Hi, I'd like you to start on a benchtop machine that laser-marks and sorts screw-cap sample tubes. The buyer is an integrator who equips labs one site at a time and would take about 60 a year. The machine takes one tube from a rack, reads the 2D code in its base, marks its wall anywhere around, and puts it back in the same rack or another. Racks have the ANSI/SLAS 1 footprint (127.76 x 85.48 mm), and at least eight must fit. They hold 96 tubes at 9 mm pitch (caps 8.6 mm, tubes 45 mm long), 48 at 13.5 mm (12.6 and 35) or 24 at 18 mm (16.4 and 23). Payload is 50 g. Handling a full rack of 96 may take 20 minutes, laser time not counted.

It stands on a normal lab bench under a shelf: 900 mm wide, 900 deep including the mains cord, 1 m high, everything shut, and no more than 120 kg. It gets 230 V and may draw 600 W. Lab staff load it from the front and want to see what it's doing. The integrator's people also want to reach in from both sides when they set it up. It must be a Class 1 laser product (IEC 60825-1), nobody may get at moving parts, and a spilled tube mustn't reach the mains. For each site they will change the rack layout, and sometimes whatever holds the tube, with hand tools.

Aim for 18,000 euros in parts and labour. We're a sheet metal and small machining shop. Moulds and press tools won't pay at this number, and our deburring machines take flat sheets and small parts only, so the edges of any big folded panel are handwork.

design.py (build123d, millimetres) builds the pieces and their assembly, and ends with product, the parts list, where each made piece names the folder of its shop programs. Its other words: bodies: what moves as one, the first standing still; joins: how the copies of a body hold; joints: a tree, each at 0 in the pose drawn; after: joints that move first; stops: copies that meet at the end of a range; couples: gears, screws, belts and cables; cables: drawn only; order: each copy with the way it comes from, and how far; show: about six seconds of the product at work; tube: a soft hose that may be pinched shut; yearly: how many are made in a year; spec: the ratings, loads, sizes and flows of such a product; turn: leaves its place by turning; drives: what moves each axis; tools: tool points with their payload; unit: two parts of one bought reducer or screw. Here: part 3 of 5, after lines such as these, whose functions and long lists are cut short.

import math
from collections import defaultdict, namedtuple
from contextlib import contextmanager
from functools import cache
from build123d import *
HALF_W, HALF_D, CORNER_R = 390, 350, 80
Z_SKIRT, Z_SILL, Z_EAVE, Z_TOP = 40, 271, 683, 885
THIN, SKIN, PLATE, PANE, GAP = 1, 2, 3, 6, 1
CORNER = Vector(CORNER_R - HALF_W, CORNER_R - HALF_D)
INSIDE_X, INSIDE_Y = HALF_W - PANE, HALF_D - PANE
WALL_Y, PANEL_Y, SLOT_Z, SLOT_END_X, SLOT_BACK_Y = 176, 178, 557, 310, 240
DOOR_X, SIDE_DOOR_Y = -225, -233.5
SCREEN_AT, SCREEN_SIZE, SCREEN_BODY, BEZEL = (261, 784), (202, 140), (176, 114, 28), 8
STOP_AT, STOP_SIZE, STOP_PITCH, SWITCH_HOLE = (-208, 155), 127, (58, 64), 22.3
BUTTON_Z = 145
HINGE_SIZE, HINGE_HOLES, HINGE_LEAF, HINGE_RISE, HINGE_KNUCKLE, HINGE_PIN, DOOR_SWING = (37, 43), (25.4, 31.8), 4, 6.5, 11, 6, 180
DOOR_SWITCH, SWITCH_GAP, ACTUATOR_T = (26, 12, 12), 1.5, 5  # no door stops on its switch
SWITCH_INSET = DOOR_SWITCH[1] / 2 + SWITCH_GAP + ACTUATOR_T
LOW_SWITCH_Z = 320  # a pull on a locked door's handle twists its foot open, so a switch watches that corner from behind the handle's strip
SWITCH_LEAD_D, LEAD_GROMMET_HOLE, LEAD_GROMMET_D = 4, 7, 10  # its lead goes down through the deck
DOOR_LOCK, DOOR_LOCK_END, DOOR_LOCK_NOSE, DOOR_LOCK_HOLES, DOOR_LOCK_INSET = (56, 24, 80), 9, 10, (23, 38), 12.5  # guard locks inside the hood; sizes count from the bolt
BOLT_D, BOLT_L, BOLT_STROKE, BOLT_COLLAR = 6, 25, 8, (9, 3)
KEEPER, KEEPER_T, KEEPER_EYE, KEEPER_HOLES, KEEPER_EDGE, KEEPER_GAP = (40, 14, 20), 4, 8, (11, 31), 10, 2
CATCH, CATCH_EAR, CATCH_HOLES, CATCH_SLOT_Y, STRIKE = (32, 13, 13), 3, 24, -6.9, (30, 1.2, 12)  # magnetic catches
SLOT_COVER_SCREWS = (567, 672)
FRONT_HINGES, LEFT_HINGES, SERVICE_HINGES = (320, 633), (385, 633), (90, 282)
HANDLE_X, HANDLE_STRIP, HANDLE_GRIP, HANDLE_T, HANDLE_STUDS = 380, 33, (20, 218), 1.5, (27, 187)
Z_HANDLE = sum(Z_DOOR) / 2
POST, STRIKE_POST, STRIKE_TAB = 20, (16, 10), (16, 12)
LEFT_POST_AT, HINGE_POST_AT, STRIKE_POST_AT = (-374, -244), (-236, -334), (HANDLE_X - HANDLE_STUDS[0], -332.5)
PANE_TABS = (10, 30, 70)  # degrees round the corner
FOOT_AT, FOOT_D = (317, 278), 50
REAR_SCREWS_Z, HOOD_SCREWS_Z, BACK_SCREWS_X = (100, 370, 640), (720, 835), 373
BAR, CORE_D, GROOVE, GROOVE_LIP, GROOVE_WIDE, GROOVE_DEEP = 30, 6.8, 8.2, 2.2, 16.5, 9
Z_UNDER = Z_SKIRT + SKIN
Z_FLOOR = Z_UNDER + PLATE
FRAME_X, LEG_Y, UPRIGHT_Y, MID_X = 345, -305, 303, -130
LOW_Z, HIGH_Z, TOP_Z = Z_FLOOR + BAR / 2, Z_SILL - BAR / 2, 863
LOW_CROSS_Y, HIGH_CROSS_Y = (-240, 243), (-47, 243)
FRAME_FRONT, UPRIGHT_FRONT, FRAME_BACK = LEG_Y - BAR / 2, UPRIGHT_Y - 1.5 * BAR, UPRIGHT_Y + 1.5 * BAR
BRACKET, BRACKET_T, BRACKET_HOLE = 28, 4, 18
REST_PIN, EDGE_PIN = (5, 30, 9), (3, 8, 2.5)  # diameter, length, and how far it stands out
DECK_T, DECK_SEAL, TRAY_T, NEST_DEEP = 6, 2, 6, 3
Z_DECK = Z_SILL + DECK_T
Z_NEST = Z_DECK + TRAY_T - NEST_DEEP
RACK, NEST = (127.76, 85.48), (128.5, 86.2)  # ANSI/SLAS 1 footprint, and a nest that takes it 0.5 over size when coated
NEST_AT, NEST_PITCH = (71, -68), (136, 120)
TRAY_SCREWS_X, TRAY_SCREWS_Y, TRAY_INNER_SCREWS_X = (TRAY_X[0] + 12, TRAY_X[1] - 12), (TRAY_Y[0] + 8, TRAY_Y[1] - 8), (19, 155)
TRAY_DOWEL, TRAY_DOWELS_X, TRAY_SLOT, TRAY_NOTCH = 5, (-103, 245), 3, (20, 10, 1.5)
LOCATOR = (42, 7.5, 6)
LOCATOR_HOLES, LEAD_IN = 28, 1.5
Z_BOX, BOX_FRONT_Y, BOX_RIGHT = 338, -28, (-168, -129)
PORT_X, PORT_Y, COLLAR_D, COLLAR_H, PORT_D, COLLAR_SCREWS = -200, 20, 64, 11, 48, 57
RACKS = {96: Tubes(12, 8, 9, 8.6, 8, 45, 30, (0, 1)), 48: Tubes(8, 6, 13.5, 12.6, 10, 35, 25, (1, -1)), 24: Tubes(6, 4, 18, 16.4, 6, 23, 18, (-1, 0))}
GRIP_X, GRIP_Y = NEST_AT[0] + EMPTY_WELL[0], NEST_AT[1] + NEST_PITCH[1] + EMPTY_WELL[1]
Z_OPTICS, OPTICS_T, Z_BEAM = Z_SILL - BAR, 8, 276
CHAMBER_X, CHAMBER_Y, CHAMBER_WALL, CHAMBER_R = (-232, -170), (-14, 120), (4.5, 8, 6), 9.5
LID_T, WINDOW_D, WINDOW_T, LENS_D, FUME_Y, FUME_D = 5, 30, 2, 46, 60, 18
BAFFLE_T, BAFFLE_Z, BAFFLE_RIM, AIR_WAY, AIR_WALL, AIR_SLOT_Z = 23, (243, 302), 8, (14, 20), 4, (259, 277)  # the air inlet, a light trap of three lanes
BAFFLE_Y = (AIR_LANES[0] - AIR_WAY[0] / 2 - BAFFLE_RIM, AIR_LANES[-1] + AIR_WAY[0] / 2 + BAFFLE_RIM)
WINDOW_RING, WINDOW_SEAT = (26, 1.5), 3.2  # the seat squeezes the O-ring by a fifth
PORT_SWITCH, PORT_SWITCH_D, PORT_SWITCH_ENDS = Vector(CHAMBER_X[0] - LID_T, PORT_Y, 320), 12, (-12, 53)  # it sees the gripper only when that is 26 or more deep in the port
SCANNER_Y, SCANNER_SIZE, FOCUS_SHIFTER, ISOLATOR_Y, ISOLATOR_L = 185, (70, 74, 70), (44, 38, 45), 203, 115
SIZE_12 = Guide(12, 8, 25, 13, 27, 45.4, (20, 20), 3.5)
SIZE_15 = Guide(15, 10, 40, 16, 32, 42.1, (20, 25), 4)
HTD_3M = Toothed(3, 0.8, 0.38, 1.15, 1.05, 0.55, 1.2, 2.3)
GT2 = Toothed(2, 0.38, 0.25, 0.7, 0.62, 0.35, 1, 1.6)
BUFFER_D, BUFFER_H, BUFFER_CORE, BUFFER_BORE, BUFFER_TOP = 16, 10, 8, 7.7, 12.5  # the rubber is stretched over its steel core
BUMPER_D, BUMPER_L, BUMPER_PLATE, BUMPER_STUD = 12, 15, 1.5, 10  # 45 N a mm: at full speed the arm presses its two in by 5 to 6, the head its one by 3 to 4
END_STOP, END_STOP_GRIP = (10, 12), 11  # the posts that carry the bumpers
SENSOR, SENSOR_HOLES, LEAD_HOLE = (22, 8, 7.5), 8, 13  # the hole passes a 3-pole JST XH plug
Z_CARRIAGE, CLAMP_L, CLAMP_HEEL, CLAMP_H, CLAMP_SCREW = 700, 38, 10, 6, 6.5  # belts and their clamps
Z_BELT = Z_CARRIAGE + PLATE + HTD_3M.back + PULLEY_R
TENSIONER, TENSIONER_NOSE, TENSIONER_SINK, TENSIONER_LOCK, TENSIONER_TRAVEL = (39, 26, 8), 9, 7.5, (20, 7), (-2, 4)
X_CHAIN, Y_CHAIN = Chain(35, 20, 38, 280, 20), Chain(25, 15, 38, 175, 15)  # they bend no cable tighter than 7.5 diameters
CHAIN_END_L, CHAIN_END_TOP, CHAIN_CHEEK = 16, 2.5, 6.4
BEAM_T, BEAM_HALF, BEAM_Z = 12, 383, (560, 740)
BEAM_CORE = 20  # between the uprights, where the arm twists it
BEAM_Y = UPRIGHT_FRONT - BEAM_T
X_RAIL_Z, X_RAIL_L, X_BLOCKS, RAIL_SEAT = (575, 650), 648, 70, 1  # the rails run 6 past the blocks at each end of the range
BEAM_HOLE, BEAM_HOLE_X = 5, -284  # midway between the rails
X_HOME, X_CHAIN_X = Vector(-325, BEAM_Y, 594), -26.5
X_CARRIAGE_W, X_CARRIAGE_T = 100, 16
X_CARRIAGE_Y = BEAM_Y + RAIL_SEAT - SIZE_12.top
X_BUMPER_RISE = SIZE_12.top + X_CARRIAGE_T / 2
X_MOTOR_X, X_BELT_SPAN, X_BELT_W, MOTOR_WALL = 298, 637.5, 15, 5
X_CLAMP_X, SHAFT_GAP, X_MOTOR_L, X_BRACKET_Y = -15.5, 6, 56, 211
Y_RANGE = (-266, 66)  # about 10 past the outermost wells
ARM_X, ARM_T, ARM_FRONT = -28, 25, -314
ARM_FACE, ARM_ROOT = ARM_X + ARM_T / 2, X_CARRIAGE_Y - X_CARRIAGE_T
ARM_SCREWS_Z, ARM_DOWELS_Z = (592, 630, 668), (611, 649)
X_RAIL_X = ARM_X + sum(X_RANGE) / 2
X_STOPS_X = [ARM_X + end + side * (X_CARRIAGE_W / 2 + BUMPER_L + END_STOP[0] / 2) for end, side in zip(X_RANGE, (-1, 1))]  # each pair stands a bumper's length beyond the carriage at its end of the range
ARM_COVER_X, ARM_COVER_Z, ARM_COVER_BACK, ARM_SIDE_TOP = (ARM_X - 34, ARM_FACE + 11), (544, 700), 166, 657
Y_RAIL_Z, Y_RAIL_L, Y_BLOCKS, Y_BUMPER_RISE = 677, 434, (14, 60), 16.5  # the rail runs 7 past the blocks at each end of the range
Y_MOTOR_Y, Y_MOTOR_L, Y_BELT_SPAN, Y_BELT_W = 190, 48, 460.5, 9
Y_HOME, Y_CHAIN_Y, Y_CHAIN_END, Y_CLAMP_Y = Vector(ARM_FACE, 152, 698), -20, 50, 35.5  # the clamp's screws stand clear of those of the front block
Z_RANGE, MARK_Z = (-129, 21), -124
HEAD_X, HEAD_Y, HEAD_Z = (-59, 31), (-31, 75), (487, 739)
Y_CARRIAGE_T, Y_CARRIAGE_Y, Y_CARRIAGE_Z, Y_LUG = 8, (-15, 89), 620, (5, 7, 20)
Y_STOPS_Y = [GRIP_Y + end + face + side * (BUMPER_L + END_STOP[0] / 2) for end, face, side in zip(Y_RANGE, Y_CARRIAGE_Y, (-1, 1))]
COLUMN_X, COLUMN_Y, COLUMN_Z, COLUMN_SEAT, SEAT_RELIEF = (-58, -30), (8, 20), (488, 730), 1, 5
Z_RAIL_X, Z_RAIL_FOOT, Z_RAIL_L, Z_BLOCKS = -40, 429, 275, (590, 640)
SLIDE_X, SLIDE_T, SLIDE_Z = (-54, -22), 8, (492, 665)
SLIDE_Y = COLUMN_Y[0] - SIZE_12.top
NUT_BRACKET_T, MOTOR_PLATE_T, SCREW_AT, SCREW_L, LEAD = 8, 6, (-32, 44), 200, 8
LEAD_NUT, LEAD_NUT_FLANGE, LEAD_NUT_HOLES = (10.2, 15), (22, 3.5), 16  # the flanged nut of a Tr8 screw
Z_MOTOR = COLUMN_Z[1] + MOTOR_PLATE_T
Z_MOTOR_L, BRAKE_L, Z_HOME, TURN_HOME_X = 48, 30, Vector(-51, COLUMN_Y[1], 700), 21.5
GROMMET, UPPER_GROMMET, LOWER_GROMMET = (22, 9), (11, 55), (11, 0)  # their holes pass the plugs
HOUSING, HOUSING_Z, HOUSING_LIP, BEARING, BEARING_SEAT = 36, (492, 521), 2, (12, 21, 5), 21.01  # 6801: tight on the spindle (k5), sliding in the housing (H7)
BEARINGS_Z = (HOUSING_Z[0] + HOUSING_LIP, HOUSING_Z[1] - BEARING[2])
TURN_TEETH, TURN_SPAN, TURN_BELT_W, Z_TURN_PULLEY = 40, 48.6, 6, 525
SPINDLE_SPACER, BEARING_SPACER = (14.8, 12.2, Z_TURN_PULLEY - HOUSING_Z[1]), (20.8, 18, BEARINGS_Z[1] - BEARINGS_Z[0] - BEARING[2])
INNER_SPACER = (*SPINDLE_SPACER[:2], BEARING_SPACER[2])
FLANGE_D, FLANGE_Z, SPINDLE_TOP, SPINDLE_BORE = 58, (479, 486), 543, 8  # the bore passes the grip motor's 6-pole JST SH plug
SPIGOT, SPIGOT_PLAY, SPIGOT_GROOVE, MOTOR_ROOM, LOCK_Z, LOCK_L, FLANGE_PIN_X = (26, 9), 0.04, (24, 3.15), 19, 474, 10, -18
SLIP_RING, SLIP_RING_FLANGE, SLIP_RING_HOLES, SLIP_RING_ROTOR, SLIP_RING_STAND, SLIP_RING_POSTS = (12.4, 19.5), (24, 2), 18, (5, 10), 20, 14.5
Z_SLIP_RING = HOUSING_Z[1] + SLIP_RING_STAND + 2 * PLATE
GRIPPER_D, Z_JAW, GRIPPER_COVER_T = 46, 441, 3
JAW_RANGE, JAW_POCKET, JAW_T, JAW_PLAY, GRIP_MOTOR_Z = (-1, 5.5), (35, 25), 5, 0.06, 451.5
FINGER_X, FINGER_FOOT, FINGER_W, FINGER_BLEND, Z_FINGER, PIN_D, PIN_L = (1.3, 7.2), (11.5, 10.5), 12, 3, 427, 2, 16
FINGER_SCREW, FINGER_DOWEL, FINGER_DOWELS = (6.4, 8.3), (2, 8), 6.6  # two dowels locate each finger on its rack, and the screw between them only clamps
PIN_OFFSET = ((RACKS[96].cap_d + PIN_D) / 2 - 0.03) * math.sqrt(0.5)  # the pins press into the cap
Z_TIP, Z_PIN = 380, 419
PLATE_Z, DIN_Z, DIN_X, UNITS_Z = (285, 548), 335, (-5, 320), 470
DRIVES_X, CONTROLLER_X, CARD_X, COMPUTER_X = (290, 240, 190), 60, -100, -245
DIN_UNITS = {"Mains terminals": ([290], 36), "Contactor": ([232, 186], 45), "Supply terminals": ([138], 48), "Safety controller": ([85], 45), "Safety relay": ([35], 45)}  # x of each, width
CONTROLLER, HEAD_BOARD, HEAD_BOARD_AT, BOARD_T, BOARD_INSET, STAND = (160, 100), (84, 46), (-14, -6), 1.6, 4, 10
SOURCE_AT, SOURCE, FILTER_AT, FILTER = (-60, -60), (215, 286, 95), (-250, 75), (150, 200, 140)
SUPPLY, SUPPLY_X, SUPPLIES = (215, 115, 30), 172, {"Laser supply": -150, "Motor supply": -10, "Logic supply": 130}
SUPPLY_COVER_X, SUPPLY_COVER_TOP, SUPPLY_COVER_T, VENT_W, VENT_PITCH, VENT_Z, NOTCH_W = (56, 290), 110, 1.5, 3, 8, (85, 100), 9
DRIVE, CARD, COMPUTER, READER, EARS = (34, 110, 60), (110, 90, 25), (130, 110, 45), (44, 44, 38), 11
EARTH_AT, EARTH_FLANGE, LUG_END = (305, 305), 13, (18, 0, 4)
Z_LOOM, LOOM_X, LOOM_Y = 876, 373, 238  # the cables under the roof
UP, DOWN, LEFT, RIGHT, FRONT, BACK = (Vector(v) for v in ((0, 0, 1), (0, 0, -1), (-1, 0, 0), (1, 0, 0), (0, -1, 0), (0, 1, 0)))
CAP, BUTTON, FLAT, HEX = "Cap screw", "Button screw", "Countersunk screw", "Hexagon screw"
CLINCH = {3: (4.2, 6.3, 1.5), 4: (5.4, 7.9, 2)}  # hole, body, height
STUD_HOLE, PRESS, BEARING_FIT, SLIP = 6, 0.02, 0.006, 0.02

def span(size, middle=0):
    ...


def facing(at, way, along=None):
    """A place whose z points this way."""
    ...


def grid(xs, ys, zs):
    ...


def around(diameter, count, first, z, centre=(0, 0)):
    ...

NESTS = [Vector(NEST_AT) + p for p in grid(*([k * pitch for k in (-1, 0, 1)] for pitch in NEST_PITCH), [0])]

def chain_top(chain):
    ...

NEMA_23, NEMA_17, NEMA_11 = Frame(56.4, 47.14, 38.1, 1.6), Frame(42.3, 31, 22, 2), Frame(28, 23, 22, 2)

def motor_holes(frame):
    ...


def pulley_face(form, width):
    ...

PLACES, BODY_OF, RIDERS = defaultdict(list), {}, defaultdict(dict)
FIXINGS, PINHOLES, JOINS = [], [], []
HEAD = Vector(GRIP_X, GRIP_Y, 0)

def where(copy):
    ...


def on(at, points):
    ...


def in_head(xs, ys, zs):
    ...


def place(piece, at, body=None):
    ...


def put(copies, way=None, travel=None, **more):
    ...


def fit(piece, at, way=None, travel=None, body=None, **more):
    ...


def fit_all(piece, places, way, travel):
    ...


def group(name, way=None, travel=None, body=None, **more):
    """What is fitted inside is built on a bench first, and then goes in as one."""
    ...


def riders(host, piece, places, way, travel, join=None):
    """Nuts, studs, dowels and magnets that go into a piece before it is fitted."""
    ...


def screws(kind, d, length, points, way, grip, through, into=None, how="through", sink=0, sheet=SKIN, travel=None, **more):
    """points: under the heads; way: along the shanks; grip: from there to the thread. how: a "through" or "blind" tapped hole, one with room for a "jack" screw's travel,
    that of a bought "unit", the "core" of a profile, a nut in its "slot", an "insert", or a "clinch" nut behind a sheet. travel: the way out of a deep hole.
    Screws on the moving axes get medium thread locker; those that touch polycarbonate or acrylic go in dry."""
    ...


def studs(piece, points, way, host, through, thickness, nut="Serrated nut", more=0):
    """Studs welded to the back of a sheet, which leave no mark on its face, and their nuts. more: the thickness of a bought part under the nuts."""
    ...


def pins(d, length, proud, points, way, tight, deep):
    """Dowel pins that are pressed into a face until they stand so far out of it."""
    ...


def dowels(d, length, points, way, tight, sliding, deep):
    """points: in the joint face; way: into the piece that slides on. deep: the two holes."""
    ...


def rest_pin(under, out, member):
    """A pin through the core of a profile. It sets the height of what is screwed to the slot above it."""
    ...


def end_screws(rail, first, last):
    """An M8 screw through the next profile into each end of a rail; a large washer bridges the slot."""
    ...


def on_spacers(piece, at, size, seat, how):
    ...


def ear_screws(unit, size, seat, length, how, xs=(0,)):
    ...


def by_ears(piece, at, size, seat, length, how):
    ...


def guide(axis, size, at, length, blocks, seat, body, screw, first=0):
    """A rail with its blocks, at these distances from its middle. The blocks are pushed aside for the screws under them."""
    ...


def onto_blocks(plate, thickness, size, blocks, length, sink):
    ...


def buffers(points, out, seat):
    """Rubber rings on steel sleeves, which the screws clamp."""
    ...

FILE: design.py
def bumper(piece, at, rise, beam, wall):
    """An end stop, screwed on through its beam, and the bumper that meets the carriage. at: on the floor of the seat, with x toward the carriage. wall: the beam under it."""
    out, ahead, face = at.z_axis.direction, at.x_axis.direction, on(at, [(END_STOP[0] / 2, 0, rise)])[0]
    stop, sink = fit(piece, at, out, 15), wall - END_STOP_GRIP
    screws(CAP, 4, 20, [at.position - out * END_STOP_GRIP], out, END_STOP_GRIP, [beam], stop, "blind", sink, travel=23 + sink)
    PINHOLES.append(("tapped", 4, END_STOP[0], [face], -ahead, stop))
    return put([place(part, facing(face, ahead)) for part in ("Bumper", "Bumper stud")], ahead, BUMPER_STUD + 2)[0]


def home_switch(at, seat, length=12, how="blind", way=None):
    out = at.z_axis.direction
    screws(CAP, 2.5, length, on(at, grid(span(SENSOR_HOLES), [0], [SENSOR[2]])), -out, SENSOR[2], [fit("Home switch", at, way or out, 12)], seat, how)


def belted(belt, at, *wheels):
    """An endless belt can't pass over the flanges, so its wheels are laid in its loop and go on with it. wheels: piece, place and body of each."""
    with group(belt.lower(), at.z_axis.direction, 30):
        laid = put([place(*wheel) for wheel in wheels])
        fit(belt, at, in_place="wound")
    return laid


def pulley_screws(pulley, shaft_d, hub, first=("Set screw", 5)):
    """The two set screws of a pulley: the first bears on the flat of its shaft."""
    at, body = where(pulley), BODY_OF[pulley]
    for (screw, length), way, tip in ((first, at.x_axis.direction, shaft_d / 2 - 0.5), (("Set screw", 5), at.y_axis.direction, shaft_d / 2)):
        fit(screw, facing(on(at, [UP * (hub + 3.5)])[0] + way * (tip + length), way), way, 8, body)

def belt_drive(axis, at, centres, width, motor_length, shaft_d, beam, axle):
    """at: on the face of the beam at the motor's axis, with x toward the idler. The idler's slide is pulled by a jack screw, then locked."""
    out, along, wide, rotor = at.z_axis.direction, at.x_axis.direction, pulley_face(HTD_3M, width) + 2 * HTD_3M.flange, f"{axis.lower()} rotor"
    face = at * Pos(0, 0, -MOTOR_WALL)
    motor, *_ = put([place(f"{axis} motor", face * Rot(0, 0, 180 * (axis == "Y"))), place(f"{axis} motor shaft", face, rotor), place(f"{axis} encoder", face * Pos(0, 0, -motor_length))], -out, 40)
    if axis == "X":
        screws(CAP, 4, 10, on(face, [p + DOWN * 5 for p in motor_holes(NEMA_23)]), out, 5, [motor], beam)
    else:
        screws(CAP, 3, 8, on(at, motor_holes(NEMA_17)), -out, MOTOR_WALL, [beam], motor, "unit")
    top = at * Pos(centres, 0, TENSIONER[2] - TENSIONER_SINK)
    slide, tail = fit("Tension slide", top, out, 15), TENSIONER[0] - TENSIONER_NOSE
    pulley, core, _ = belted(f"{axis} belt", face * Pos(0, 0, SHAFT_GAP + wide / 2), (f"{axis} pulley", face * Pos(0, 0, SHAFT_GAP), rotor),
                             (f"{axis} idler core", top), (f"{axis} idler", top * Pos(0, 0, 0.5), f"{axis.lower()} idler"))
    screws(CAP, 5, axle, on(top, [(0, 0, wide + 1)]), -out, wide + 1, [core], slide)
    pulley_screws(pulley, shaft_d, wide)
    screws(HEX, 4, 20, on(top, [(tail + 13.5, 0, -TENSIONER[2] / 2)]), -along, 13.5, [beam], slide, "jack")
    screws(CAP, 4, 12, on(top, grid([TENSIONER_LOCK[0]], span(2 * TENSIONER_LOCK[1]), [0])), -out, TENSIONER[2], [slide], beam, "through" if axis == "X" else "blind")


def clamp_belt(axis, at, carriage):
    """Base and clamp are pushed onto the belt's lower run from the side, along its teeth."""
    base, clamp = (fit(f"{axis} {name}", at, -at.y_axis.direction, 30, BODY_OF[carriage]) for name in ("clamp base", "belt clamp"))
    screws(CAP, 3, 16, on(at, grid(span(24), [-CLAMP_SCREW], [CLAMP_H])), DOWN, CLAMP_H + PLATE, [clamp, base], carriage, "blind")


def cable_chain(axis, chain, at, seat, length, how):
    screws(BUTTON, 3, length, on(at, grid([-8], span(chain.width - 10), [2])), DOWN, 2, [fit(f"{axis} chain", at, UP, 30)], seat, how)


def chain_bracket(axis, chain, at, end_at, body):
    """The bracket that draws a cable chain, with the chain's moving end screwed under it."""
    with group(f"{axis.lower()} chain bracket", UP, 110, body):
        bracket = fit(f"{axis} chain bracket", at)
        holes = on(end_at, grid([0], span(chain.width + CHAIN_CHEEK + 0.3), [SKIN]))
        screws(BUTTON, 3, 8, holes, DOWN, SKIN, [bracket], fit(f"{axis} chain end", end_at, DOWN, 15), "unit")
    return bracket


def earth_point(at, sheet, stud="Earth stud"):
    """A welded stud of its own, whose wide flange is masked from the paint, with a toothed washer, a lug and a nut."""
    out = at.z_axis.direction
    riders(sheet, stud, [at], out, 10, "weld")
    for piece, z in (("Toothed washer", 1), ("Earth lug", 1.5), ("Nut M4", 2.3)):
        fit(piece, at * Pos(0, 0, z), out, 10)


def hinge_holes(half, side):
    return on(where(half), grid([side * HINGE_HOLES[0] / 2], span(HINGE_HOLES[1]), [HINGE_LEAF]))


def to_hatch(p):
    return Vector(-p.X, -p.Y) / 2


def door_switch(at, seat, how):
    out = at.z_axis.direction
    screws(BUTTON, 3, 16, on(at, grid(span(16), [0], DOOR_SWITCH[2:])), -out, DOOR_SWITCH[2], [fit("Door switch", at, out, 15)], seat, how)


def door_lock(name, at, seat):
    """A guard lock on a lip of the hood; its bolt reaches down through the lip."""
    lock, bolt = put([place("Door lock", at), place("Lock bolt", at * Pos(0, 0, -SKIN - BOLT_STROKE), f"{name} bolt")], path=[(0, 0, 15), (0, 50, 0), tuple(to_hatch(at.position))])
    screws(BUTTON, 4, 8, on(at, grid(DOOR_LOCK_HOLES, [0], [-SKIN])), UP, SKIN, [seat], lock, "unit")
    PINHOLES.append(("plain", DOOR_LOCK_NOSE + 0.5, SKIN, [at.position], DOWN, seat))
    return bolt, lock


def door_catch(at, seat, how):
    out = at.z_axis.direction
    screws(BUTTON, 3, 8, on(at, grid(span(CATCH_HOLES), [CATCH_SLOT_Y], [CATCH_EAR])), -out, CATCH_EAR, [fit("Catch", at, out, 15)], seat, how)


# ---------------------------------------------------------------- Frame
SIDES = span(2 * FRAME_X)
floor = fit("Floor plate", (0, 0, Z_UNDER))
floor_rails = fit_all("Floor rail", [facing((x, FRAME_FRONT, LOW_Z), BACK) for x in SIDES], UP, 40)
low_rails = fit_all("Cross rail", [facing((BAR / 2 - FRAME_X, y, LOW_Z), RIGHT) for y in LOW_CROSS_Y], UP, 40)
for y, rail in zip(LOW_CROSS_Y, low_rails):
    end_screws(rail, *floor_rails)
    screws(BUTTON, 5, 10, grid(span(300), [y], [Z_UNDER]), UP, PLATE, [floor], rail, "slot")
legs = fit_all("Leg", grid(SIDES, [LEG_Y], [Z_FLOOR + BAR]), UP, 40)
uprights = fit_all("Upright", grid(SIDES, [UPRIGHT_Y], [Z_FLOOR + BAR]), UP, 40)
for x, rail, leg, upright in zip(SIDES, floor_rails, legs, uprights):
    screws(BUTTON, 8, 50, grid([x], [LEG_Y], [Z_UNDER]), UP, PLATE + BAR, [floor, rail], leg, "core")
    screws(BUTTON, 8, 50, grid([x], [UPRIGHT_Y + k * BAR for k in (-1, 0, 1)], [Z_UNDER]), UP, PLATE + BAR, [floor, rail], upright, "core")
end_screws(fit("Cross rail", facing((BAR / 2 - FRAME_X, LEG_Y, HIGH_Z), RIGHT), UP, 40), *legs)
end_screws(fit("Cross rail", facing((BAR / 2 - FRAME_X, UPRIGHT_Y + BAR, TOP_Z), RIGHT), UP, 40), *uprights)
FEET = grid(span(2 * FOOT_AT[0]), span(2 * FOOT_AT[1]), [0])
riders(floor, "Weld nut", [p + UP * Z_FLOOR for p in FEET], UP, 15, "weld")
for p in FEET:
    with group(f"foot {FEET.index(p) + 1}", DOWN, 30):
        put([place("Foot", p), place("Foot stud", p)])
        fit("Lock nut", p + UP * (Z_UNDER - 5), UP, 35)

# ---------------------------------------------------------------- Units on the floor
for piece, at, size in (("Laser source", SOURCE_AT, SOURCE), *((piece, (SUPPLY_X, y), SUPPLY) for piece, y in SUPPLIES.items())):
    ear_screws(fit(piece, (*at, Z_FLOOR), UP, 250), size, floor, 6, "through", span(size[0] - 50))
fume_filter, cassette = put([place("Fume filter", (*FILTER_AT, Z_FLOOR)), place("Filter cassette", (*FILTER_AT, Z_FLOOR), "cassette")], UP, 250)
ear_screws(fume_filter, FILTER, floor, 6, "through", span(FILTER[0] - 50))
Strap = namedtuple("Strap", "floor cover")  # the places of the lugs at the two ends of an earth strap
MAIN_EARTH, HOOD_EARTH = facing((*EARTH_AT, Z_FLOOR), UP, LEFT), facing((HALF_W - SKIN, 200, 800), LEFT, BACK)
STRAPS = {name: Strap(facing((*low, Z_FLOOR), UP, way), facing(high, inward, -way)) for name, low, way, high, inward in (
    ("Left rear panel", (15 - HALF_W, 200), BACK, (SKIN - HALF_W, 270, 100), RIGHT), ("Right rear panel", (HALF_W - 15, 200), BACK, (HALF_W - SKIN, 270, 100), LEFT),
    ("Front skirt", (270, 15 - HALF_D), LEFT, (200, SKIN - HALF_D, 100), BACK), ("Right skirt", (HALF_W - 15, -30), BACK, (HALF_W - SKIN, 40, 170), LEFT),
    ("Back cover", (160, HALF_D - 20), RIGHT, (230, HALF_D, 100), FRONT), ("Supply cover", (30, 120), BACK, (SUPPLY_COVER_X[0], 190, 65), LEFT))}
STRAPS["Service door"] = Strap(facing((15 - HALF_W, 100, Z_FLOOR), UP, BACK), facing((PLATE - HALF_W, 145, 200), RIGHT, FRONT))
for at in (MAIN_EARTH, *(strap.floor for strap in STRAPS.values())):
    earth_point(at, floor, "Floor stud")


def earthed(piece, at=(0, 0, 0)):
    cover = fit(piece, at)
    earth_point(STRAPS[piece].cover, cover)
    return cover


with group("supply cover", UP, 250):
    supply_cover = earthed("Supply cover")
for y, rail in zip(LOW_CROSS_Y, low_rails):
    screws(BUTTON, 5, 10, grid(span(180, SUPPLY_X), [y], [Z_FLOOR + BAR + SUPPLY_COVER_T]), DOWN, SUPPLY_COVER_T, [supply_cover], rail, "slot")

# ---------------------------------------------------------------- Deck frame with the optics
brackets = []
for x, leg, upright in zip(SIDES, legs, uprights):
    for y, inward, member in ((LEG_Y + BAR / 2, BACK, leg), (UPRIGHT_FRONT, FRONT, upright)):
        at = facing((x, y, Z_OPTICS), DOWN, inward.cross(DOWN))
        rest_pin(Vector(x, y, Z_OPTICS - BRACKET), inward, member)
        brackets.append(fit("Corner bracket", at, inward, 30))
        screws(BUTTON, 5, 12, on(at, [(0, BRACKET_T, BRACKET_HOLE)]), -inward, BRACKET_T, brackets[-1:], member, "slot", travel=40)
with group("deck frame", UP, 700):
    side_rails = fit_all("Deck side rail", [facing((x, LEG_Y + BAR / 2, HIGH_Z), BACK) for x in SIDES], UP, 40)
    deck_rails = fit_all("Deck cross rail", [facing((BAR / 2 - FRAME_X, y, HIGH_Z), RIGHT) for y in HIGH_CROSS_Y], UP, 40)
    for rail in deck_rails:
        end_screws(rail, *side_rails)
    mid_rail = fit("Mid rail", facing((MID_X, HIGH_CROSS_Y[0] + BAR / 2, HIGH_Z), BACK), UP, 40)
    end_screws(mid_rail, *deck_rails)
    with group("optics", DOWN, 260):
        under, ends = Z_OPTICS - OPTICS_T, (CHAMBER_Y[0] + CHAMBER_WALL[1] / 2, CHAMBER_Y[1] - CHAMBER_WALL[1] / 2)
        optics = fit("Optics plate", (0, 0, Z_OPTICS))
        chamber = fit("Chamber", (0, 0, Z_OPTICS), UP, 20)
        screws(CAP, 4, 16, grid(span(30, PORT_X), ends, [under]), UP, OPTICS_T, [optics], chamber, "blind")
        stop = fit("Beam stop", (PORT_X, CHAMBER_Y[0] + CHAMBER_WALL[1], Z_BEAM), LEFT, 70)
        screws(CAP, 3, 12, grid(span(28, PORT_X), CHAMBER_Y[:1], [Z_BEAM]), BACK, CHAMBER_WALL[1], [chamber], stop)
        lid = fit("Chamber lid", (CHAMBER_X[0], 0, Z_OPTICS), LEFT, 20)
        screws(CAP, 3, 12, grid([CHAMBER_X[0] - LID_T], ends, (260, PORT_SWITCH.Z)), RIGHT, LID_T, [lid], chamber, "blind")
        fit("Port switch", facing(PORT_SWITCH, LEFT), LEFT, 20)
        PINHOLES.append(("fine thread", PORT_SWITCH_D, 2 * LID_T, [PORT_SWITCH], RIGHT, lid))
        PINHOLES.append(("plain", PORT_SWITCH_D + 2, 12, [PORT_SWITCH + RIGHT * LID_T], RIGHT, chamber))  # the switch looks through it into the port
        baffle, face = fit("Air baffle", (CHAMBER_X[0] - LID_T, 0, 0), LEFT, 20), CHAMBER_X[0] - LID_T - BAFFLE_T
        screws(CAP, 3, 30, grid([face], (BAFFLE_Y[0] + BAFFLE_RIM / 2, BAFFLE_Y[1] - BAFFLE_RIM / 2), [sum(BAFFLE_Z) / 2]), RIGHT, BAFFLE_T, [baffle], lid)
        scanner = fit("Scanner", (PORT_X, SCANNER_Y, Z_OPTICS), BACK, 20)
        screws(CAP, 4, 16, grid(span(50, PORT_X), span(50, SCANNER_Y), [under]), UP, OPTICS_T, [optics], scanner, "unit")
        fit("Window seal", (PORT_X, PORT_Y, under + (WINDOW_T + WINDOW_SEAT) / 2), DOWN, 10)
        fit("Window", (PORT_X, PORT_Y, under), DOWN, 10)
        by_ears("Code reader", facing((PORT_X, PORT_Y, under), DOWN, BACK), READER, optics, 10, "through")  # its face holds the window in
        spigot = fit("Hose spigot", facing((PORT_X, FUME_Y, under), DOWN), DOWN, 20)
        screws(BUTTON, 4, 10, grid(span(44, PORT_X), [FUME_Y], [under - 3]), UP, 3, [spigot], optics)
    for x, rail in ((-FRAME_X, side_rails[0]), (MID_X, mid_rail)):
        screws(BUTTON, 5, 16, grid([x], (10, 200), [under]), UP, OPTICS_T, [optics], rail, "slot")
for k, bracket in enumerate(brackets):
    screws(BUTTON, 5, 12, on(where(bracket), [(0, BRACKET_HOLE, BRACKET_T)]), UP, BRACKET_T, [bracket], side_rails[k // 2], "slot", travel=40)

# ---------------------------------------------------------------- Electrical plate
with group("electrics", path=[(0, -12, 0), (0, 0, 620)]):
    plate = fit("Electrical plate", (0, UPRIGHT_FRONT, 0))
    for piece, x, size in (*(("Drive", x, DRIVE) for x in DRIVES_X), ("Scanner card", CARD_X, CARD), ("Computer", COMPUTER_X, COMPUTER)):
        by_ears(piece, facing((x, UPRIGHT_FRONT, UNITS_Z), BACK, LEFT), size, plate, 8, "clinch")
    on_spacers("Controller board", facing((CONTROLLER_X, UPRIGHT_FRONT + STAND, UNITS_Z), BACK, LEFT), CONTROLLER, plate, "clinch")
    din_rail = fit("DIN rail", facing((sum(DIN_X) / 2, UPRIGHT_FRONT, DIN_Z), BACK, LEFT), BACK, 20)
    screws(BUTTON, 4, 6, grid((DIN_X[0] + 7, DIN_X[1] - 7), [UPRIGHT_FRONT + 1], [DIN_Z]), FRONT, 1, [din_rail], plate, "clinch")
    for piece, (xs, _) in DIN_UNITS.items():
        JOINS.extend([fit(piece, facing((x, UPRIGHT_FRONT, DIN_Z), BACK, LEFT), BACK, 20), din_rail, "snap"] for x in xs)
for x, upright in zip(SIDES, uprights):
    screws(BUTTON, 5, 10, grid([x], [UPRIGHT_FRONT - SKIN], (PLATE_Z[0] + 20, PLATE_Z[1] - 20)), BACK, SKIN, [plate], upright, "slot")

# ---------------------------------------------------------------- X beam
for x, upright in zip(SIDES, uprights):
    rest_pin(Vector(x, UPRIGHT_FRONT, BEAM_Z[0]), FRONT, upright)
with group("x beam", FRONT, 100):
    x_beam, x_blocks, seat = fit("X beam", (0, BEAM_Y, 0)), [], BEAM_Y + RAIL_SEAT
    for z in X_RAIL_Z:
        x_blocks += guide("X", SIZE_12, facing((X_RAIL_X, seat, z), FRONT), X_RAIL_L, span(X_BLOCKS, ARM_X - X_RAIL_X), x_beam, "arm", 10)
    x_bumpers = [[bumper("X end stop", facing((x, seat, z), FRONT, ahead), X_BUMPER_RISE, x_beam, thick - RAIL_SEAT) for z in X_RAIL_Z][0]
                 for x, ahead, thick in zip(X_STOPS_X, (RIGHT, LEFT), (BEAM_T, BEAM_CORE))]
    x_carriage = fit("X carriage", (ARM_X, X_CARRIAGE_Y, 0), FRONT, 30, "arm")
    onto_blocks(x_carriage, X_CARRIAGE_T, SIZE_12, x_blocks, 16, 3)
    home_switch(facing(X_HOME, FRONT), x_beam)
    PINHOLES.append(("plain", BEAM_HOLE, BEAM_CORE, [Vector(BEAM_HOLE_X, BEAM_Y, sum(X_RAIL_Z) / 2)], BACK, x_beam))
    belt_drive("X", facing((X_MOTOR_X, BEAM_Y, Z_BELT), FRONT, LEFT), X_BELT_SPAN, X_BELT_W, X_MOTOR_L, 8, x_beam, 25)
    clamp_belt("X", Pos(X_CLAMP_X, ARM_ROOT + CLAMP_HEEL, Z_CARRIAGE + PLATE), x_carriage)
for x, upright in zip(SIDES, uprights):
    screws(BUTTON, 5, 20, grid([x], [BEAM_Y], (605, 622, 685)), BACK, BEAM_T, [x_beam], upright, "slot")

# ---------------------------------------------------------------- Rear panels, inner wall, deck and marking box
LIP_X, LIP_Y = HALF_W - 15, HALF_D - 15
rear_panels = []
for piece, way, x, upright in zip(("Left rear panel", "Right rear panel"), (LEFT, RIGHT), SIDES, uprights):
    with group(piece.lower(), way, 70):
        rear_panels.append(earthed(piece))
    screws(BUTTON, 5, 10, grid([x], [HALF_D], REAR_SCREWS_Z), FRONT, SKIN, rear_panels[-1:], upright, "slot")
wall = fit("Inner wall", (0, 0, 0), path=[(0, -35, 0), (0, 0, 650)])
for x, panel in zip(span(2 * LIP_X), rear_panels):
    screws(BUTTON, 3, 6, grid([x], (190, 260, 330), [Z_SKIRT]), UP, SKIN, [panel], floor)
    studs("Panel stud", grid([x], [PANEL_Y], (300, 420, 540)), BACK, wall, panel, SKIN)
PINHOLES.append(("plain", CLINCH[3][0], SKIN, grid([-LIP_X], [PANEL_Y], SLOT_COVER_SCREWS), BACK, rear_panels[0]))  # as on the right, where they hold the slot cover
with group("deck", FRONT, 560):
    deck, posts = fit("Deck", (0, 0, Z_SILL)), {}
    for piece, at, length in (("Left post", LEFT_POST_AT, 16), ("Hinge post", HINGE_POST_AT, 16), ("Strike post", STRIKE_POST_AT, 12)):  # the last stays under a magnet's hole
        posts[piece] = fit(piece, (*at, Z_DECK), UP, 20)
        screws(FLAT, 4, length, [Vector(*at, Z_SILL)], UP, DECK_T, [deck], posts[piece], "blind")
HANDLE_ROWS = [Z_HANDLE + k * HANDLE_STUDS[1] for k in (-1, 0, 1)]
catches = grid(STRIKE_POST_AT[:1], [STRIKE_POST_AT[1] - STRIKE_POST[1] / 2], HANDLE_ROWS)  # they draw the studs of the front handle
riders(posts["Strike post"], "Magnet", [facing(p, BACK) for p in catches], FRONT, 8, "glue")
PINHOLES.extend([("plain", 6.1, 3, catches, BACK, posts["Strike post"]), ("plain", 4.2, 8, [Vector(286, -INSIDE_Y, Z_SILL + DECK_T / 2)], BACK, deck)])
for xs, ys, rail in ((SIDES[:1], [-200], side_rails[0]), (SIDES[1:], (-200, 100), side_rails[1]), ((0, 200), HIGH_CROSS_Y[:1], deck_rails[0]), ([MID_X], [60], mid_rail)):
    screws(FLAT, 5, 12, grid(xs, ys, [Z_DECK]), DOWN, DECK_T, [deck], rail, "slot")
deck_seal = fit("Deck seal", (0, 0, Z_SILL), in_place="poured")  # keeps spills out of the base
JOINS.extend([deck_seal, side, "glue"] for side in (deck, wall))
screws(FLAT, 5, 12, grid((-320, -170), HIGH_CROSS_Y[:1], [Z_DECK]), DOWN, DECK_T, [fit("Station plate", (0, 0, Z_SILL), UP, 80)], deck_rails[0], "slot")
with group("tray", UP, 80):
    tray, top = fit("Tray", (0, 0, Z_DECK)), Z_DECK + TRAY_T
    columns, rows = ([NEST_AT[i] + k * NEST_PITCH[i] for k in (-1, 0, 1)] for i in (0, 1))
    locators = [Pos(p + FRONT * (NEST[1] + LOCATOR[1]) / 2) for p in grid(columns, rows, [top])]
    locators += [facing(p, UP, BACK) for p in grid([NEST_AT[0] + k * NEST_PITCH[0] for k in (-1.5, -0.5, 0.5, 1.5)], rows, [top])]
    for locator in fit_all("Locator", locators, UP, 15):
        screws(FLAT, 3, 10, on(where(locator), grid(span(LOCATOR_HOLES), [0], [-TRAY_T])), UP, TRAY_T, [tray], locator, "insert")
PINHOLES.append(("plain", 3, TRAY_T, [p + (x, -NEST[1] / 2 - LOCATOR[1] - 2.5, top) for p in NESTS for x in span(LOCATOR_HOLES)], DOWN, tray))
in_hole, in_slot = grid(TRAY_DOWELS_X, TRAY_SCREWS_Y[:1], [Z_DECK])
dowels(TRAY_DOWEL, 12, [in_hole], UP, deck, tray, (DECK_T, TRAY_T))
pins(TRAY_DOWEL, 12, TRAY_T, [in_slot], UP, deck, DECK_T)
points = grid(TRAY_SCREWS_X, TRAY_SCREWS_Y, [top]) + grid(TRAY_INNER_SCREWS_X, [TRAY_SCREWS_Y[0] + k * NEST_PITCH[1] for k in range(3)], [top])
screws(FLAT, 4, 12, points, DOWN, TRAY_T, [tray], deck)
with group("box", UP, 80):
    box_wall, box_top = fit("Box wall", (0, 0, Z_DECK)), fit("Box top", (0, 0, Z_BOX), UP, 10)
    JOINS.append([box_wall, box_top, "weld"])
collar = fit("Collar", (PORT_X, PORT_Y, Z_BOX), UP, 20)
screws(CAP, 2.5, 16, around(COLLAR_SCREWS, 4, 45, Z_BOX + COLLAR_H - 3, (PORT_X, PORT_Y)), DOWN, COLLAR_H - 3 + SKIN, [collar, box_top], chamber, "blind", 3)

# ---------------------------------------------------------------- Arm, head and gripper
with group("arm", FRONT, 600, "arm"):
    arm = fit("Arm beam", (ARM_X, 0, 0))
    middle = GRIP_Y + (sum(Y_BLOCKS) + sum(Y_RANGE)) / 2
    pins(*EDGE_PIN, grid([ARM_FACE], [middle + 180 * k for k in (-1, 0, 1)], [Y_RAIL_Z - (SIZE_15.width + EDGE_PIN[0]) / 2]), RIGHT, arm, 7)  # the rail's reference edge
    y_blocks = guide("Y", SIZE_15, facing((ARM_FACE, middle, Y_RAIL_Z), RIGHT), Y_RAIL_L, [GRIP_Y + y - middle for y in Y_BLOCKS], arm, "head", 12)
    y_bumpers = [bumper("Y end stop", facing((ARM_FACE - RAIL_SEAT, y, Y_RAIL_Z), RIGHT, ahead), Y_BUMPER_RISE, arm, ARM_T - RAIL_SEAT) for y, ahead in zip(Y_STOPS_Y, (BACK, FRONT))]
    home_switch(facing(Y_HOME, RIGHT), arm)
    belt_drive("Y", facing((ARM_FACE, Y_MOTOR_Y, Z_BELT), RIGHT, FRONT), Y_BELT_SPAN, Y_BELT_W, Y_MOTOR_L, 5, arm, 20)
    points = grid([ARM_FACE], (-250, 120), [BEAM_Z[0] + 8])
    spacers = fit_all("Spacer 10", [facing(p, RIGHT) for p in points], RIGHT, 15)
    arm_side = fit("Arm side", (0, 0, 0), DOWN, 170)
    screws(BUTTON, 3, 16, [p + RIGHT * (10 + THIN) for p in points], LEFT, 10 + THIN, [arm_side, *spacers], arm, "blind")
    points = grid([ARM_X], (-280, -70, 140), ARM_COVER_Z[:1])
    spacers = fit_all("Spacer 15", [p + UP * THIN for p in points], DOWN, 25)
    arm_cover = fit("Arm cover", (0, 0, 0), DOWN, 170)
    screws(BUTTON, 3, 25, points, UP, 15 + THIN, [arm_cover, *spacers], arm, "blind")
    screws(BUTTON, 3, 6, grid(ARM_COVER_X[:1], [ARM_FRONT + 9], (608, 690)), RIGHT, THIN, [arm_cover], arm_side, "clinch", sheet=THIN)
    y_carriage = fit("Y carriage", HEAD + RIGHT * COLUMN_X[0], RIGHT, 20, "head")
    onto_blocks(y_carriage, Y_CARRIAGE_T, SIZE_15, y_blocks, 8, 3.5)
    clamp_belt("Y", facing((ARM_FACE + 13, Y_CLAMP_Y, Z_CARRIAGE + PLATE), UP, BACK), y_carriage)
    with group("head", RIGHT, 100, "head"):
        column, middle, core = fit("Z column", HEAD), Z_RAIL_FOOT + Z_RAIL_L / 2, sum(COLUMN_Y) / 2
        pins(*EDGE_PIN, in_head([Z_RAIL_X - (SIZE_12.width + EDGE_PIN[0]) / 2], COLUMN_Y[:1], (504, 666.5)), FRONT, column, 7)  # the rail's reference edge
        z_blocks = guide("Z", SIZE_12, facing(HEAD + (Z_RAIL_X, COLUMN_Y[0], middle), FRONT, UP), Z_RAIL_L, [z - middle for z in Z_BLOCKS], column, "slide", 8, first=2)
        z_slide = fit("Z slide", HEAD + BACK * SLIDE_Y, FRONT, 20, "slide")
        onto_blocks(z_slide, SLIDE_T, SIZE_12, z_blocks, 8, 3)
        nut_top = SLIDE_Z[1] + NUT_BRACKET_T
        nut_bracket = fit("Nut bracket", HEAD + UP * SLIDE_Z[1], UP, 80, "slide")
        riders(nut_bracket, "Lower grommet", [HEAD + (*LOWER_GROMMET, nut_top)], UP, 12, "snap")
        screws(CAP, 3, 16, in_head(span(20, sum(SLIDE_X) / 2), [SLIDE_Y - SLIDE_T / 2], [nut_top]), DOWN, NUT_BRACKET_T, [nut_bracket], z_slide, "blind")
        motor_plate = fit("Z motor plate", HEAD + UP * Z_MOTOR, UP, 20)
        riders(motor_plate, "Upper grommet", [HEAD + (*UPPER_GROMMET, Z_MOTOR)], UP, 12, "snap")
        screws(CAP, 4, 16, in_head((-44, -35), [core], [Z_MOTOR]), DOWN, MOTOR_PLATE_T - COLUMN_SEAT, [motor_plate], column, "blind")
        z_buffers = buffers(in_head([COLUMN_X[1] - BUFFER_D / 2], COLUMN_Y[1:], (SLIDE_Z[1] + Z_RANGE[0] - BUFFER_D / 2, nut_top + Z_RANGE[1] + BUFFER_D / 2)), BACK, column)
        at = facing(HEAD + (*SCREW_AT, Z_MOTOR), DOWN, BACK)
        z_motor, _, lead_nut, *_ = put([place("Z motor", at), place("Lead screw", at, "z rotor"), place("Lead nut", HEAD + (*SCREW_AT, nut_top), "slide"),
                                        place("Z brake", at * Pos(0, 0, -Z_MOTOR_L)), place("Z encoder", at * Pos(0, 0, -Z_MOTOR_L - BRAKE_L))], UP, SCREW_L + 10)
        screws(CAP, 3, 10, on(at, [p + UP * MOTOR_PLATE_T for p in motor_holes(NEMA_17)]), UP, MOTOR_PLATE_T, [motor_plate], z_motor, "unit")
        screws(CAP, 3, 12, [HEAD + p for p in around(LEAD_NUT_HOLES, 4, -45, SLIDE_Z[1], SCREW_AT)], UP, NUT_BRACKET_T, [nut_bracket], lead_nut, "unit")
        home_switch(facing(HEAD + Z_HOME, BACK, UP), column)
        on_spacers("Head board", Pos(HEAD + (*HEAD_BOARD_AT, Z_MOTOR + STAND)), HEAD_BOARD, motor_plate, "through")
        with group("spindle unit", FRONT, 100, "slide"):
            housing = fit("Spindle housing", HEAD + UP * HOUSING_Z[0])
            spindle = fit("Spindle", HEAD + UP * FLANGE_Z[0], DOWN, 70, "spindle")
            for z in BEARINGS_Z:  # each is pressed onto the spindle by its inner ring, while its outer ring slides into the housing
                if z == BEARINGS_Z[1]:
                    fit("Inner spacer", HEAD + UP * (z - INNER_SPACER[2]), UP, 55, "spindle")
                    fit("Bearing spacer", HEAD + UP * (z - BEARING_SPACER[2]), UP, 55)
                _, inner = put([place("Bearing outer ring", HEAD + UP * z), place("Bearing inner ring", HEAD + UP * z, "spindle")], UP, 55)
                JOINS.append([inner, spindle, "press"])
            turn_plate, top = fit("Turn plate", HEAD + UP * HOUSING_Z[1], UP, 30), HOUSING_Z[1] + PLATE
            screws(FLAT, 3, 8, in_head(span(26), [13], [top]), DOWN, PLATE, [turn_plate], housing, "blind")
            fit("Spindle spacer", HEAD + UP * HOUSING_Z[1], UP, 30, "spindle")
            at = Pos(HEAD + (0, TURN_SPAN, HOUSING_Z[1]))
            turn_motor, _ = put([place("Turn motor", at), place("Turn motor shaft", at, "turn rotor")], DOWN, 25)
            screws(CAP, 2.5, 5, on(at, [p + UP * PLATE for p in motor_holes(NEMA_11)]), DOWN, PLATE, [turn_plate], turn_motor, "unit")
            at = facing(HEAD + (0, TURN_SPAN, Z_TURN_PULLEY + 7 + GT2.flange + pulley_face(GT2, TURN_BELT_W) / 2), UP, FRONT)  # the motor in its slots draws the belt tight
            large, small = belted("Turn belt", at, ("Spindle pulley", HEAD + UP * Z_TURN_PULLEY, "spindle"), ("Turn pulley", HEAD + (0, TURN_SPAN, Z_TURN_PULLEY), "turn rotor"))
            pulley_screws(large, BEARING[0], 0, (f"{CAP} M3x8", 8))  # the cap screw's head is the flag of the turn home switch
            pulley_screws(small, 5, 0)
            home_switch(facing(HEAD + (TURN_HOME_X, 0, top), UP, BACK), turn_plate, 10, "through", RIGHT)
            points, at = in_head(span(2 * SLIP_RING_POSTS), [-SLIP_RING_POSTS], [Z_SLIP_RING]), HEAD + UP * Z_SLIP_RING
            spacers = fit_all(f"Spacer {SLIP_RING_STAND}", [p + DOWN * (PLATE + SLIP_RING_STAND) for p in points], UP, 25)
            ring_plate = fit("Slip ring plate", at, UP, 15)
            screws(CAP, 3, 35, points, DOWN, SLIP_RING_STAND + 2 * PLATE, [ring_plate, *spacers, turn_plate], housing, "blind")
            slip_ring, _, sleeve = put([place("Slip ring", at), place("Slip ring rotor", at, "spindle"), place("Slip ring sleeve", at + DOWN * SLIP_RING_ROTOR[1], "spindle")], UP, 20)
            JOINS.append([sleeve, spindle, "press"])
            screws(CAP, 2, 5, [at + p for p in around(SLIP_RING_HOLES, 3, -90, SLIP_RING_FLANGE[1])], DOWN, SLIP_RING_FLANGE[1], [slip_ring], ring_plate)
        face, middle = SLIDE_Y - SLIDE_T, sum(SLIDE_X) / 2
        dowels(3, 12, in_head([middle], [face], span(17, sum(HOUSING_Z) / 2)), FRONT, z_slide, housing, (SLIDE_T, 10))
        screws(CAP, 4, 16, in_head(span(16, middle), [face - 10], [sum(HOUSING_Z) / 2]), BACK, 10, [housing], z_slide)
    dowels(3, 12, in_head(COLUMN_X[:1], [core], (641.5, 689)), RIGHT, y_carriage, column, (Y_CARRIAGE_T, 7.5))
    screws(CAP, 4, 30, in_head([COLUMN_X[1] - 4.5], [core], (629, 654, 679)), LEFT, COLUMN_X[1] - COLUMN_X[0] - 4.5, [column], y_carriage, sink=4.5)
    edge = Z_MOTOR - MOTOR_PLATE_T / 2
    head_cover = fit("Head cover", HEAD, FRONT, 115, "head")
    screws(BUTTON, 3, 6, in_head((-40, 10), HEAD_Y[:1], [edge]), BACK, THIN, [head_cover], motor_plate, "blind")
    head_back = fit("Head back", HEAD, RIGHT, 100, "head")
    screws(BUTTON, 3, 6, in_head((-35, 5), HEAD_Y[1:], [edge]), FRONT, THIN, [head_back], motor_plate, "blind")
    screws(BUTTON, 3, 6, in_head(HEAD_X[1:], [HEAD_Y[0] + 10], (560, 710)), LEFT, THIN, [head_back], head_cover, "clinch", sheet=THIN)
    cable_chain("Y", Y_CHAIN, facing((ARM_X, Y_CHAIN_Y, BEAM_Z[1]), UP, FRONT), arm, 8, "blind")
    bracket = chain_bracket("Y", Y_CHAIN, HEAD + RIGHT * COLUMN_X[0], facing((ARM_X, GRIP_Y + Y_CHAIN_END - CHAIN_END_L / 2, BEAM_Z[1] + chain_top(Y_CHAIN)), UP, FRONT), "head")
    screws(BUTTON, 3, 8, in_head([COLUMN_X[0] - SKIN], (34, 44), [edge]), RIGHT, SKIN, [bracket], motor_plate, "blind")
    with group("gripper", DOWN, 30, "spindle"):
        gripper = fit("Gripper body", HEAD + UP * Z_JAW)
        at = facing(HEAD + UP * GRIP_MOTOR_Z, DOWN)
        grip_motor, grip_shaft = put([place("Grip motor", at), place("Grip shaft", at, "pinion")], UP, 45)
        screws(CAP, 1.6, 4, in_head(span(9), [0], [GRIP_MOTOR_Z - 2.6]), UP, 2.6, [gripper], grip_motor, "unit", 3)
        JOINS.append([fit("Pinion", HEAD + UP * (Z_JAW + 0.5), DOWN, 10, "pinion"), grip_shaft, "glue"])  # the flat drives; a low-strength compound keeps it on, and lets go for a change of motor
        jaws = {"right jaw": Pos(HEAD + UP * Z_JAW), "left jaw": Location(HEAD + UP * Z_JAW, (0, 0, 180))}
        jaw_racks = [fit("Jaw rack", at, DOWN, 10, body) for body, at in jaws.items()]
        cover = fit("Gripper cover", HEAD + UP * Z_JAW, DOWN, 10)
        screws(FLAT, 3, 8, in_head(span(16), span(34), [Z_JAW - GRIPPER_COVER_T]), UP, GRIPPER_COVER_T, [cover], gripper, "blind")
        for (body, at), jaw_rack in zip(jaws.items(), jaw_racks):
            finger, points = fit("Finger", at, DOWN, 10, body), on(at, grid([PIN_OFFSET], span(2 * PIN_OFFSET), [Z_PIN - Z_JAW]))
            (d, length), seats = FINGER_DOWEL, on(at, grid(span(FINGER_DOWELS, FINGER_SCREW[0]), FINGER_SCREW[1:], [0]))
            riders(jaw_rack, f"Dowel {d}x{length}", [p + DOWN * (length / 2) for p in seats], DOWN, length, "glue")  # with retaining compound: a press fit would swell the rack's teeth
            PINHOLES.extend(("reamed", d + SLIP, JAW_T, seats, way, piece) for way, piece in ((UP, jaw_rack), (DOWN, finger)))
            screws(CAP, 2, 8, on(at, [(*FINGER_SCREW, -JAW_T)]), UP, JAW_T, [finger], jaw_rack)
            riders(finger, "Grip pin", points, DOWN, 10, "glue")  # with retaining compound: the wall is too thin for a press fit
            PINHOLES.append(("reamed", PIN_D + SLIP, PIN_L + 1, points, UP, finger))
    points = in_head([FLANGE_PIN_X], [0], FLANGE_Z[:1])
    pins(3, 8, 4, points, DOWN, spindle, FLANGE_Z[1] - FLANGE_Z[0])
    PINHOLES.append(("plain", 3.1, 5, points, DOWN, gripper))  # the pin only clocks the gripper
    for way in around(2, 3, 0, 0):  # the gripper comes off by these three, with the head's covers on
        fit(f"Set screw M3x{LOCK_L}", facing(HEAD + UP * LOCK_Z + way * (SPIGOT_GROOVE[0] / 2 + LOCK_L), way), way, 14, "spindle")
        PINHOLES.append(("tapped", 3, LOCK_L + 0.5, [HEAD + UP * LOCK_Z + way * (GRIPPER_D / 2)], -way, gripper))
dowels(5, 20, grid([ARM_X], [ARM_ROOT], ARM_DOWELS_Z), BACK, arm, x_carriage, (12, X_CARRIAGE_T))
screws(CAP, 6, 25, grid([ARM_X], [X_CARRIAGE_Y - 6.5], ARM_SCREWS_Z), FRONT, X_CARRIAGE_T - 6.5, [x_carriage], arm, "blind", 6.5, travel=70)
PINHOLES.append(("plain", 11, BEAM_CORE, grid([ARM_X], [BEAM_Y], ARM_SCREWS_Z), BACK, x_beam))  # these screws and their driver come through the beam from behind
shelf = fit("Chain shelf", (0, 0, BEAM_Z[1]), UP, 30)
screws(FLAT, 3, 10, grid((-300, -180, -60), [BEAM_Y + BEAM_T / 2], [BEAM_Z[1] + PLATE]), DOWN, PLATE, [shelf], x_beam, "blind")
X_CHAIN_AT = Vector(X_CHAIN_X, UPRIGHT_FRONT - (X_CHAIN.width + 1) / 2, BEAM_Z[1] + PLATE)
cable_chain("X", X_CHAIN, facing(X_CHAIN_AT, UP, LEFT), shelf, 5, "through")
PINHOLES.append(("plain", 4, 2, [p + DOWN * (2 + PLATE) for p in FIXINGS[-1].points if p.Y > BEAM_Y], DOWN, x_beam))  # room for the tip of its rear screw
bracket = chain_bracket("X", X_CHAIN, (ARM_X, X_BRACKET_Y, BEAM_Z[1]), Pos(ARM_FACE - CHAIN_END_L / 2, X_CHAIN_AT.Y, X_CHAIN_AT.Z + chain_top(X_CHAIN)), "arm")
screws(BUTTON, 3, 8, grid(span(12, ARM_X), [157], [BEAM_Z[1] + SKIN]), DOWN, SKIN, [bracket], arm, "blind")
screws(BUTTON, 3, 6, grid([LIP_X], [WALL_Y], SLOT_COVER_SCREWS), BACK, SKIN, [fit("Slot cover", (0, 0, 0), FRONT, 30)], rear_panels[1], "clinch")

# ---------------------------------------------------------------- Skirts, corner pane and hood
with group("front skirt", (LEFT + FRONT).normalized(), 90):
    skirt, at = earthed("Front skirt"), facing((STOP_AT[0], SKIN - HALF_D, STOP_AT[1]), FRONT)
    stop_panel = fit("Stop panel", at, BACK, 15)
    studs("Panel stud", on(at, around(STOP_SIZE + 17, 4, 0, 0)), BACK, skirt, stop_panel, SKIN)
    SWITCHES = on(at, grid(span(STOP_PITCH[0]), span(STOP_PITCH[1], BUTTON_Z - STOP_AT[1]), [0]))
    fit("Stop guard", facing(SWITCHES[1], FRONT), FRONT, 20)
    for piece, p in zip(("Push button", "Stop button", "Push button", "Key switch"), SWITCHES):
        fit(piece, facing(p, FRONT), FRONT, 45)
    fit_all("Contact block", [facing(p + BACK * SKIN, BACK) for p in SWITCHES], BACK, 20)
with group("right skirt", RIGHT, 60):
    right_skirt = earthed("Right skirt")
for xs, ys, sheet in (((-280, -50, 130, 310), [-LIP_Y], skirt), ([-LIP_X], (-200, -70), skirt), ([LIP_X], (-280, -60, 150), right_skirt)):
    screws(BUTTON, 3, 6, grid(xs, ys, [Z_SKIRT]), UP, SKIN, [sheet], floor)
    screws(FLAT, 3, 10, grid(xs, ys, [Z_DECK]), DOWN, DECK_T, [deck], sheet, "clinch")
pane = fit("Corner pane", (0, 0, 0), (LEFT + FRONT).normalized(), 60)
screws(BUTTON, 4, 12, grid([-HALF_W], LEFT_POST_AT[1:], FRONT_HINGES), RIGHT, PANE, [pane], posts["Left post"], "blind")
for angle in PANE_TABS:
    way = RIGHT.rotate(Axis.Z, angle)
    screws(BUTTON, 3, 12, [CORNER - way * CORNER_R + UP * (Z_SILL + DECK_T / 2)], way, PANE, [pane], deck, "blind")
DOOR_LOCKS = {name: facing((*at, Z_EAVE + SKIN), UP, BACK) for name, at in (
    ("front", (HANDLE_X - KEEPER_EDGE, DOOR_LOCK_INSET - INSIDE_Y)), ("left", (DOOR_LOCK_INSET - INSIDE_X, SIDE_DOOR_Y + GAP / 2 + KEEPER_EDGE)), ("right", (INSIDE_X - DOOR_LOCK_INSET, -271)))}
SERVICE_SWITCH = facing((SWITCH_INSET + PLATE - HALF_W, -15, Z_FLOOR), UP, BACK)
LOW_SWITCHES = {"front": facing((STRIKE_POST_AT[0] + STRIKE_POST[0] / 2, SWITCH_INSET - INSIDE_Y, LOW_SWITCH_Z), RIGHT, UP),
                "left": facing((SWITCH_INSET - INSIDE_X, LEFT_POST_AT[1] + POST / 2, LOW_SWITCH_Z), BACK, DOWN)}
SWITCH_LEADS = {name: on(at, [UP * (DOOR_SWITCH[2] / 2)])[0] + DOWN * (DOOR_SWITCH[0] / 2) for name, at in LOW_SWITCHES.items()}
CATCHES = {"left": facing((STRIKE[1] - INSIDE_X, LEFT_POST_AT[1] + POST / 2, 525), BACK, DOWN), "right": facing((INSIDE_X - STRIKE[1], -195, Z_EAVE), DOWN, BACK),
           "service": facing((STRIKE[1] + PLATE - HALF_W, 45, Z_FLOOR), UP, BACK)}
with group("hood", UP, 250):
    hood, roof, hatch_frame = fit("Hood", (0, 0, 0)), fit("Roof", (0, 0, Z_TOP), UP, 20), fit("Hatch frame", (0, 0, Z_TOP - PLATE), DOWN, 30)
    JOINS.extend([[roof, hood, "weld"], [hatch_frame, roof, "weld"]])
    earth_point(HOOD_EARTH, hood)
    clips = [facing(p, DOWN) for p in grid([LOOM_X], (-200, -30, 140), [Z_TOP - PLATE]) + grid([-LOOM_X], (-120, 100), [Z_TOP - PLATE])]
    clips += [facing(p, DOWN, BACK) for p in grid((-150, 0, 150), [LOOM_Y], [Z_TOP - PLATE])]
    JOINS.extend([fit("Cable clip", at, path=[(0, 0, -15), tuple(to_hatch(at.position))]), roof, "glue"] for at in clips)
    at = facing((SCREEN_AT[0], -HALF_D, SCREEN_AT[1]), FRONT)
    screws(BUTTON, 3, 6, on(at, grid(span(SCREEN_SIZE[0] - 14), span(SCREEN_SIZE[1] - 14), [-SKIN])), FRONT, SKIN, [hood], fit("Screen", at, FRONT, 40), "unit")
    door_catch(CATCHES["right"], hood, "clinch")
for x, upright in zip(SIDES, uprights):
    screws(BUTTON, 5, 10, grid([x], [HALF_D], HOOD_SCREWS_Z), FRONT, SKIN, [hood], upright, "slot")
for copy in posts.values():  # reached through the hatch, with 195 of headroom for the driver
    p = where(copy).position
    screws(BUTTON, 4, 12, [p + UP * (Z_EAVE + SKIN - Z_DECK)], DOWN, SKIN, [hood], copy, "blind", path=[(0, 0, 15), tuple(to_hatch(p))])
locks = {name: door_lock(name, at, hood) for name, at in DOOR_LOCKS.items()}  # they go in through the hatch, and are screwed from below
door_switch(SERVICE_SWITCH, floor, "through")
for name, jamb in (("front", "Strike post"), ("left", "Left post")):
    at = Vector(SWITCH_LEADS[name].X, SWITCH_LEADS[name].Y, Z_DECK)
    JOINS.append([fit("Lead grommet", at, UP, 12), deck, "snap"])
    PINHOLES.append(("plain", LEAD_GROMMET_HOLE, DECK_T, [at], DOWN, deck))
    if name == "left":  # here the skirt's lip lies under the deck
        PINHOLES.append(("plain", LEAD_GROMMET_D, SKIN, [at + DOWN * DECK_T], DOWN, skirt))
    door_switch(LOW_SWITCHES[name], posts[jamb], "blind")
door_catch(CATCHES["service"], floor, "through")
door_catch(CATCHES["left"], posts["Left post"], "blind")

# ---------------------------------------------------------------- Racks, and the tube in the gripper
for count, tubes in RACKS.items():
    at = Vector(*(NEST_AT[i] + tubes.nest[i] * NEST_PITCH[i] for i in (0, 1)), Z_NEST)
    rack, *_ = put([place(f"{name} {count}", at) for name in ("Rack", "Tubes", "Caps")], path=[(0, 0, 20), (0, -500, 0)])
    JOINS.append([rack, tray, "rests"])
put([place(piece, HEAD + UP * Z_TIP, "tube") for piece in ("Tube", "Cap")], DOWN, 20)

# ---------------------------------------------------------------- Doors, hatch and back cover
Door = namedtuple("Door", "origin thickness hinge out toward heights jamb handle")
HINGE_Y = PANEL_Y - GAP / 2
DOORS = {"front": Door((0, -HALF_D, 0), PANE, (DOOR_X, -HALF_D), FRONT, RIGHT, FRONT_HINGES, pane, (HANDLE_X, -HALF_D)),
         "left": Door((-HALF_W, 0, 0), PANE, (-HALF_W, HINGE_Y), LEFT, FRONT, LEFT_HINGES, rear_panels[0], (-HALF_W, SIDE_DOOR_Y + GAP / 2)),
         "right": Door((HALF_W, 0, 0), PANE, (HALF_W, HINGE_Y), RIGHT, FRONT, FRONT_HINGES, rear_panels[1], None),
         "service": Door((-HALF_W, 0, 0), PLATE, (-HALF_W, HINGE_Y), LEFT, FRONT, SERVICE_HINGES, rear_panels[0], None)}
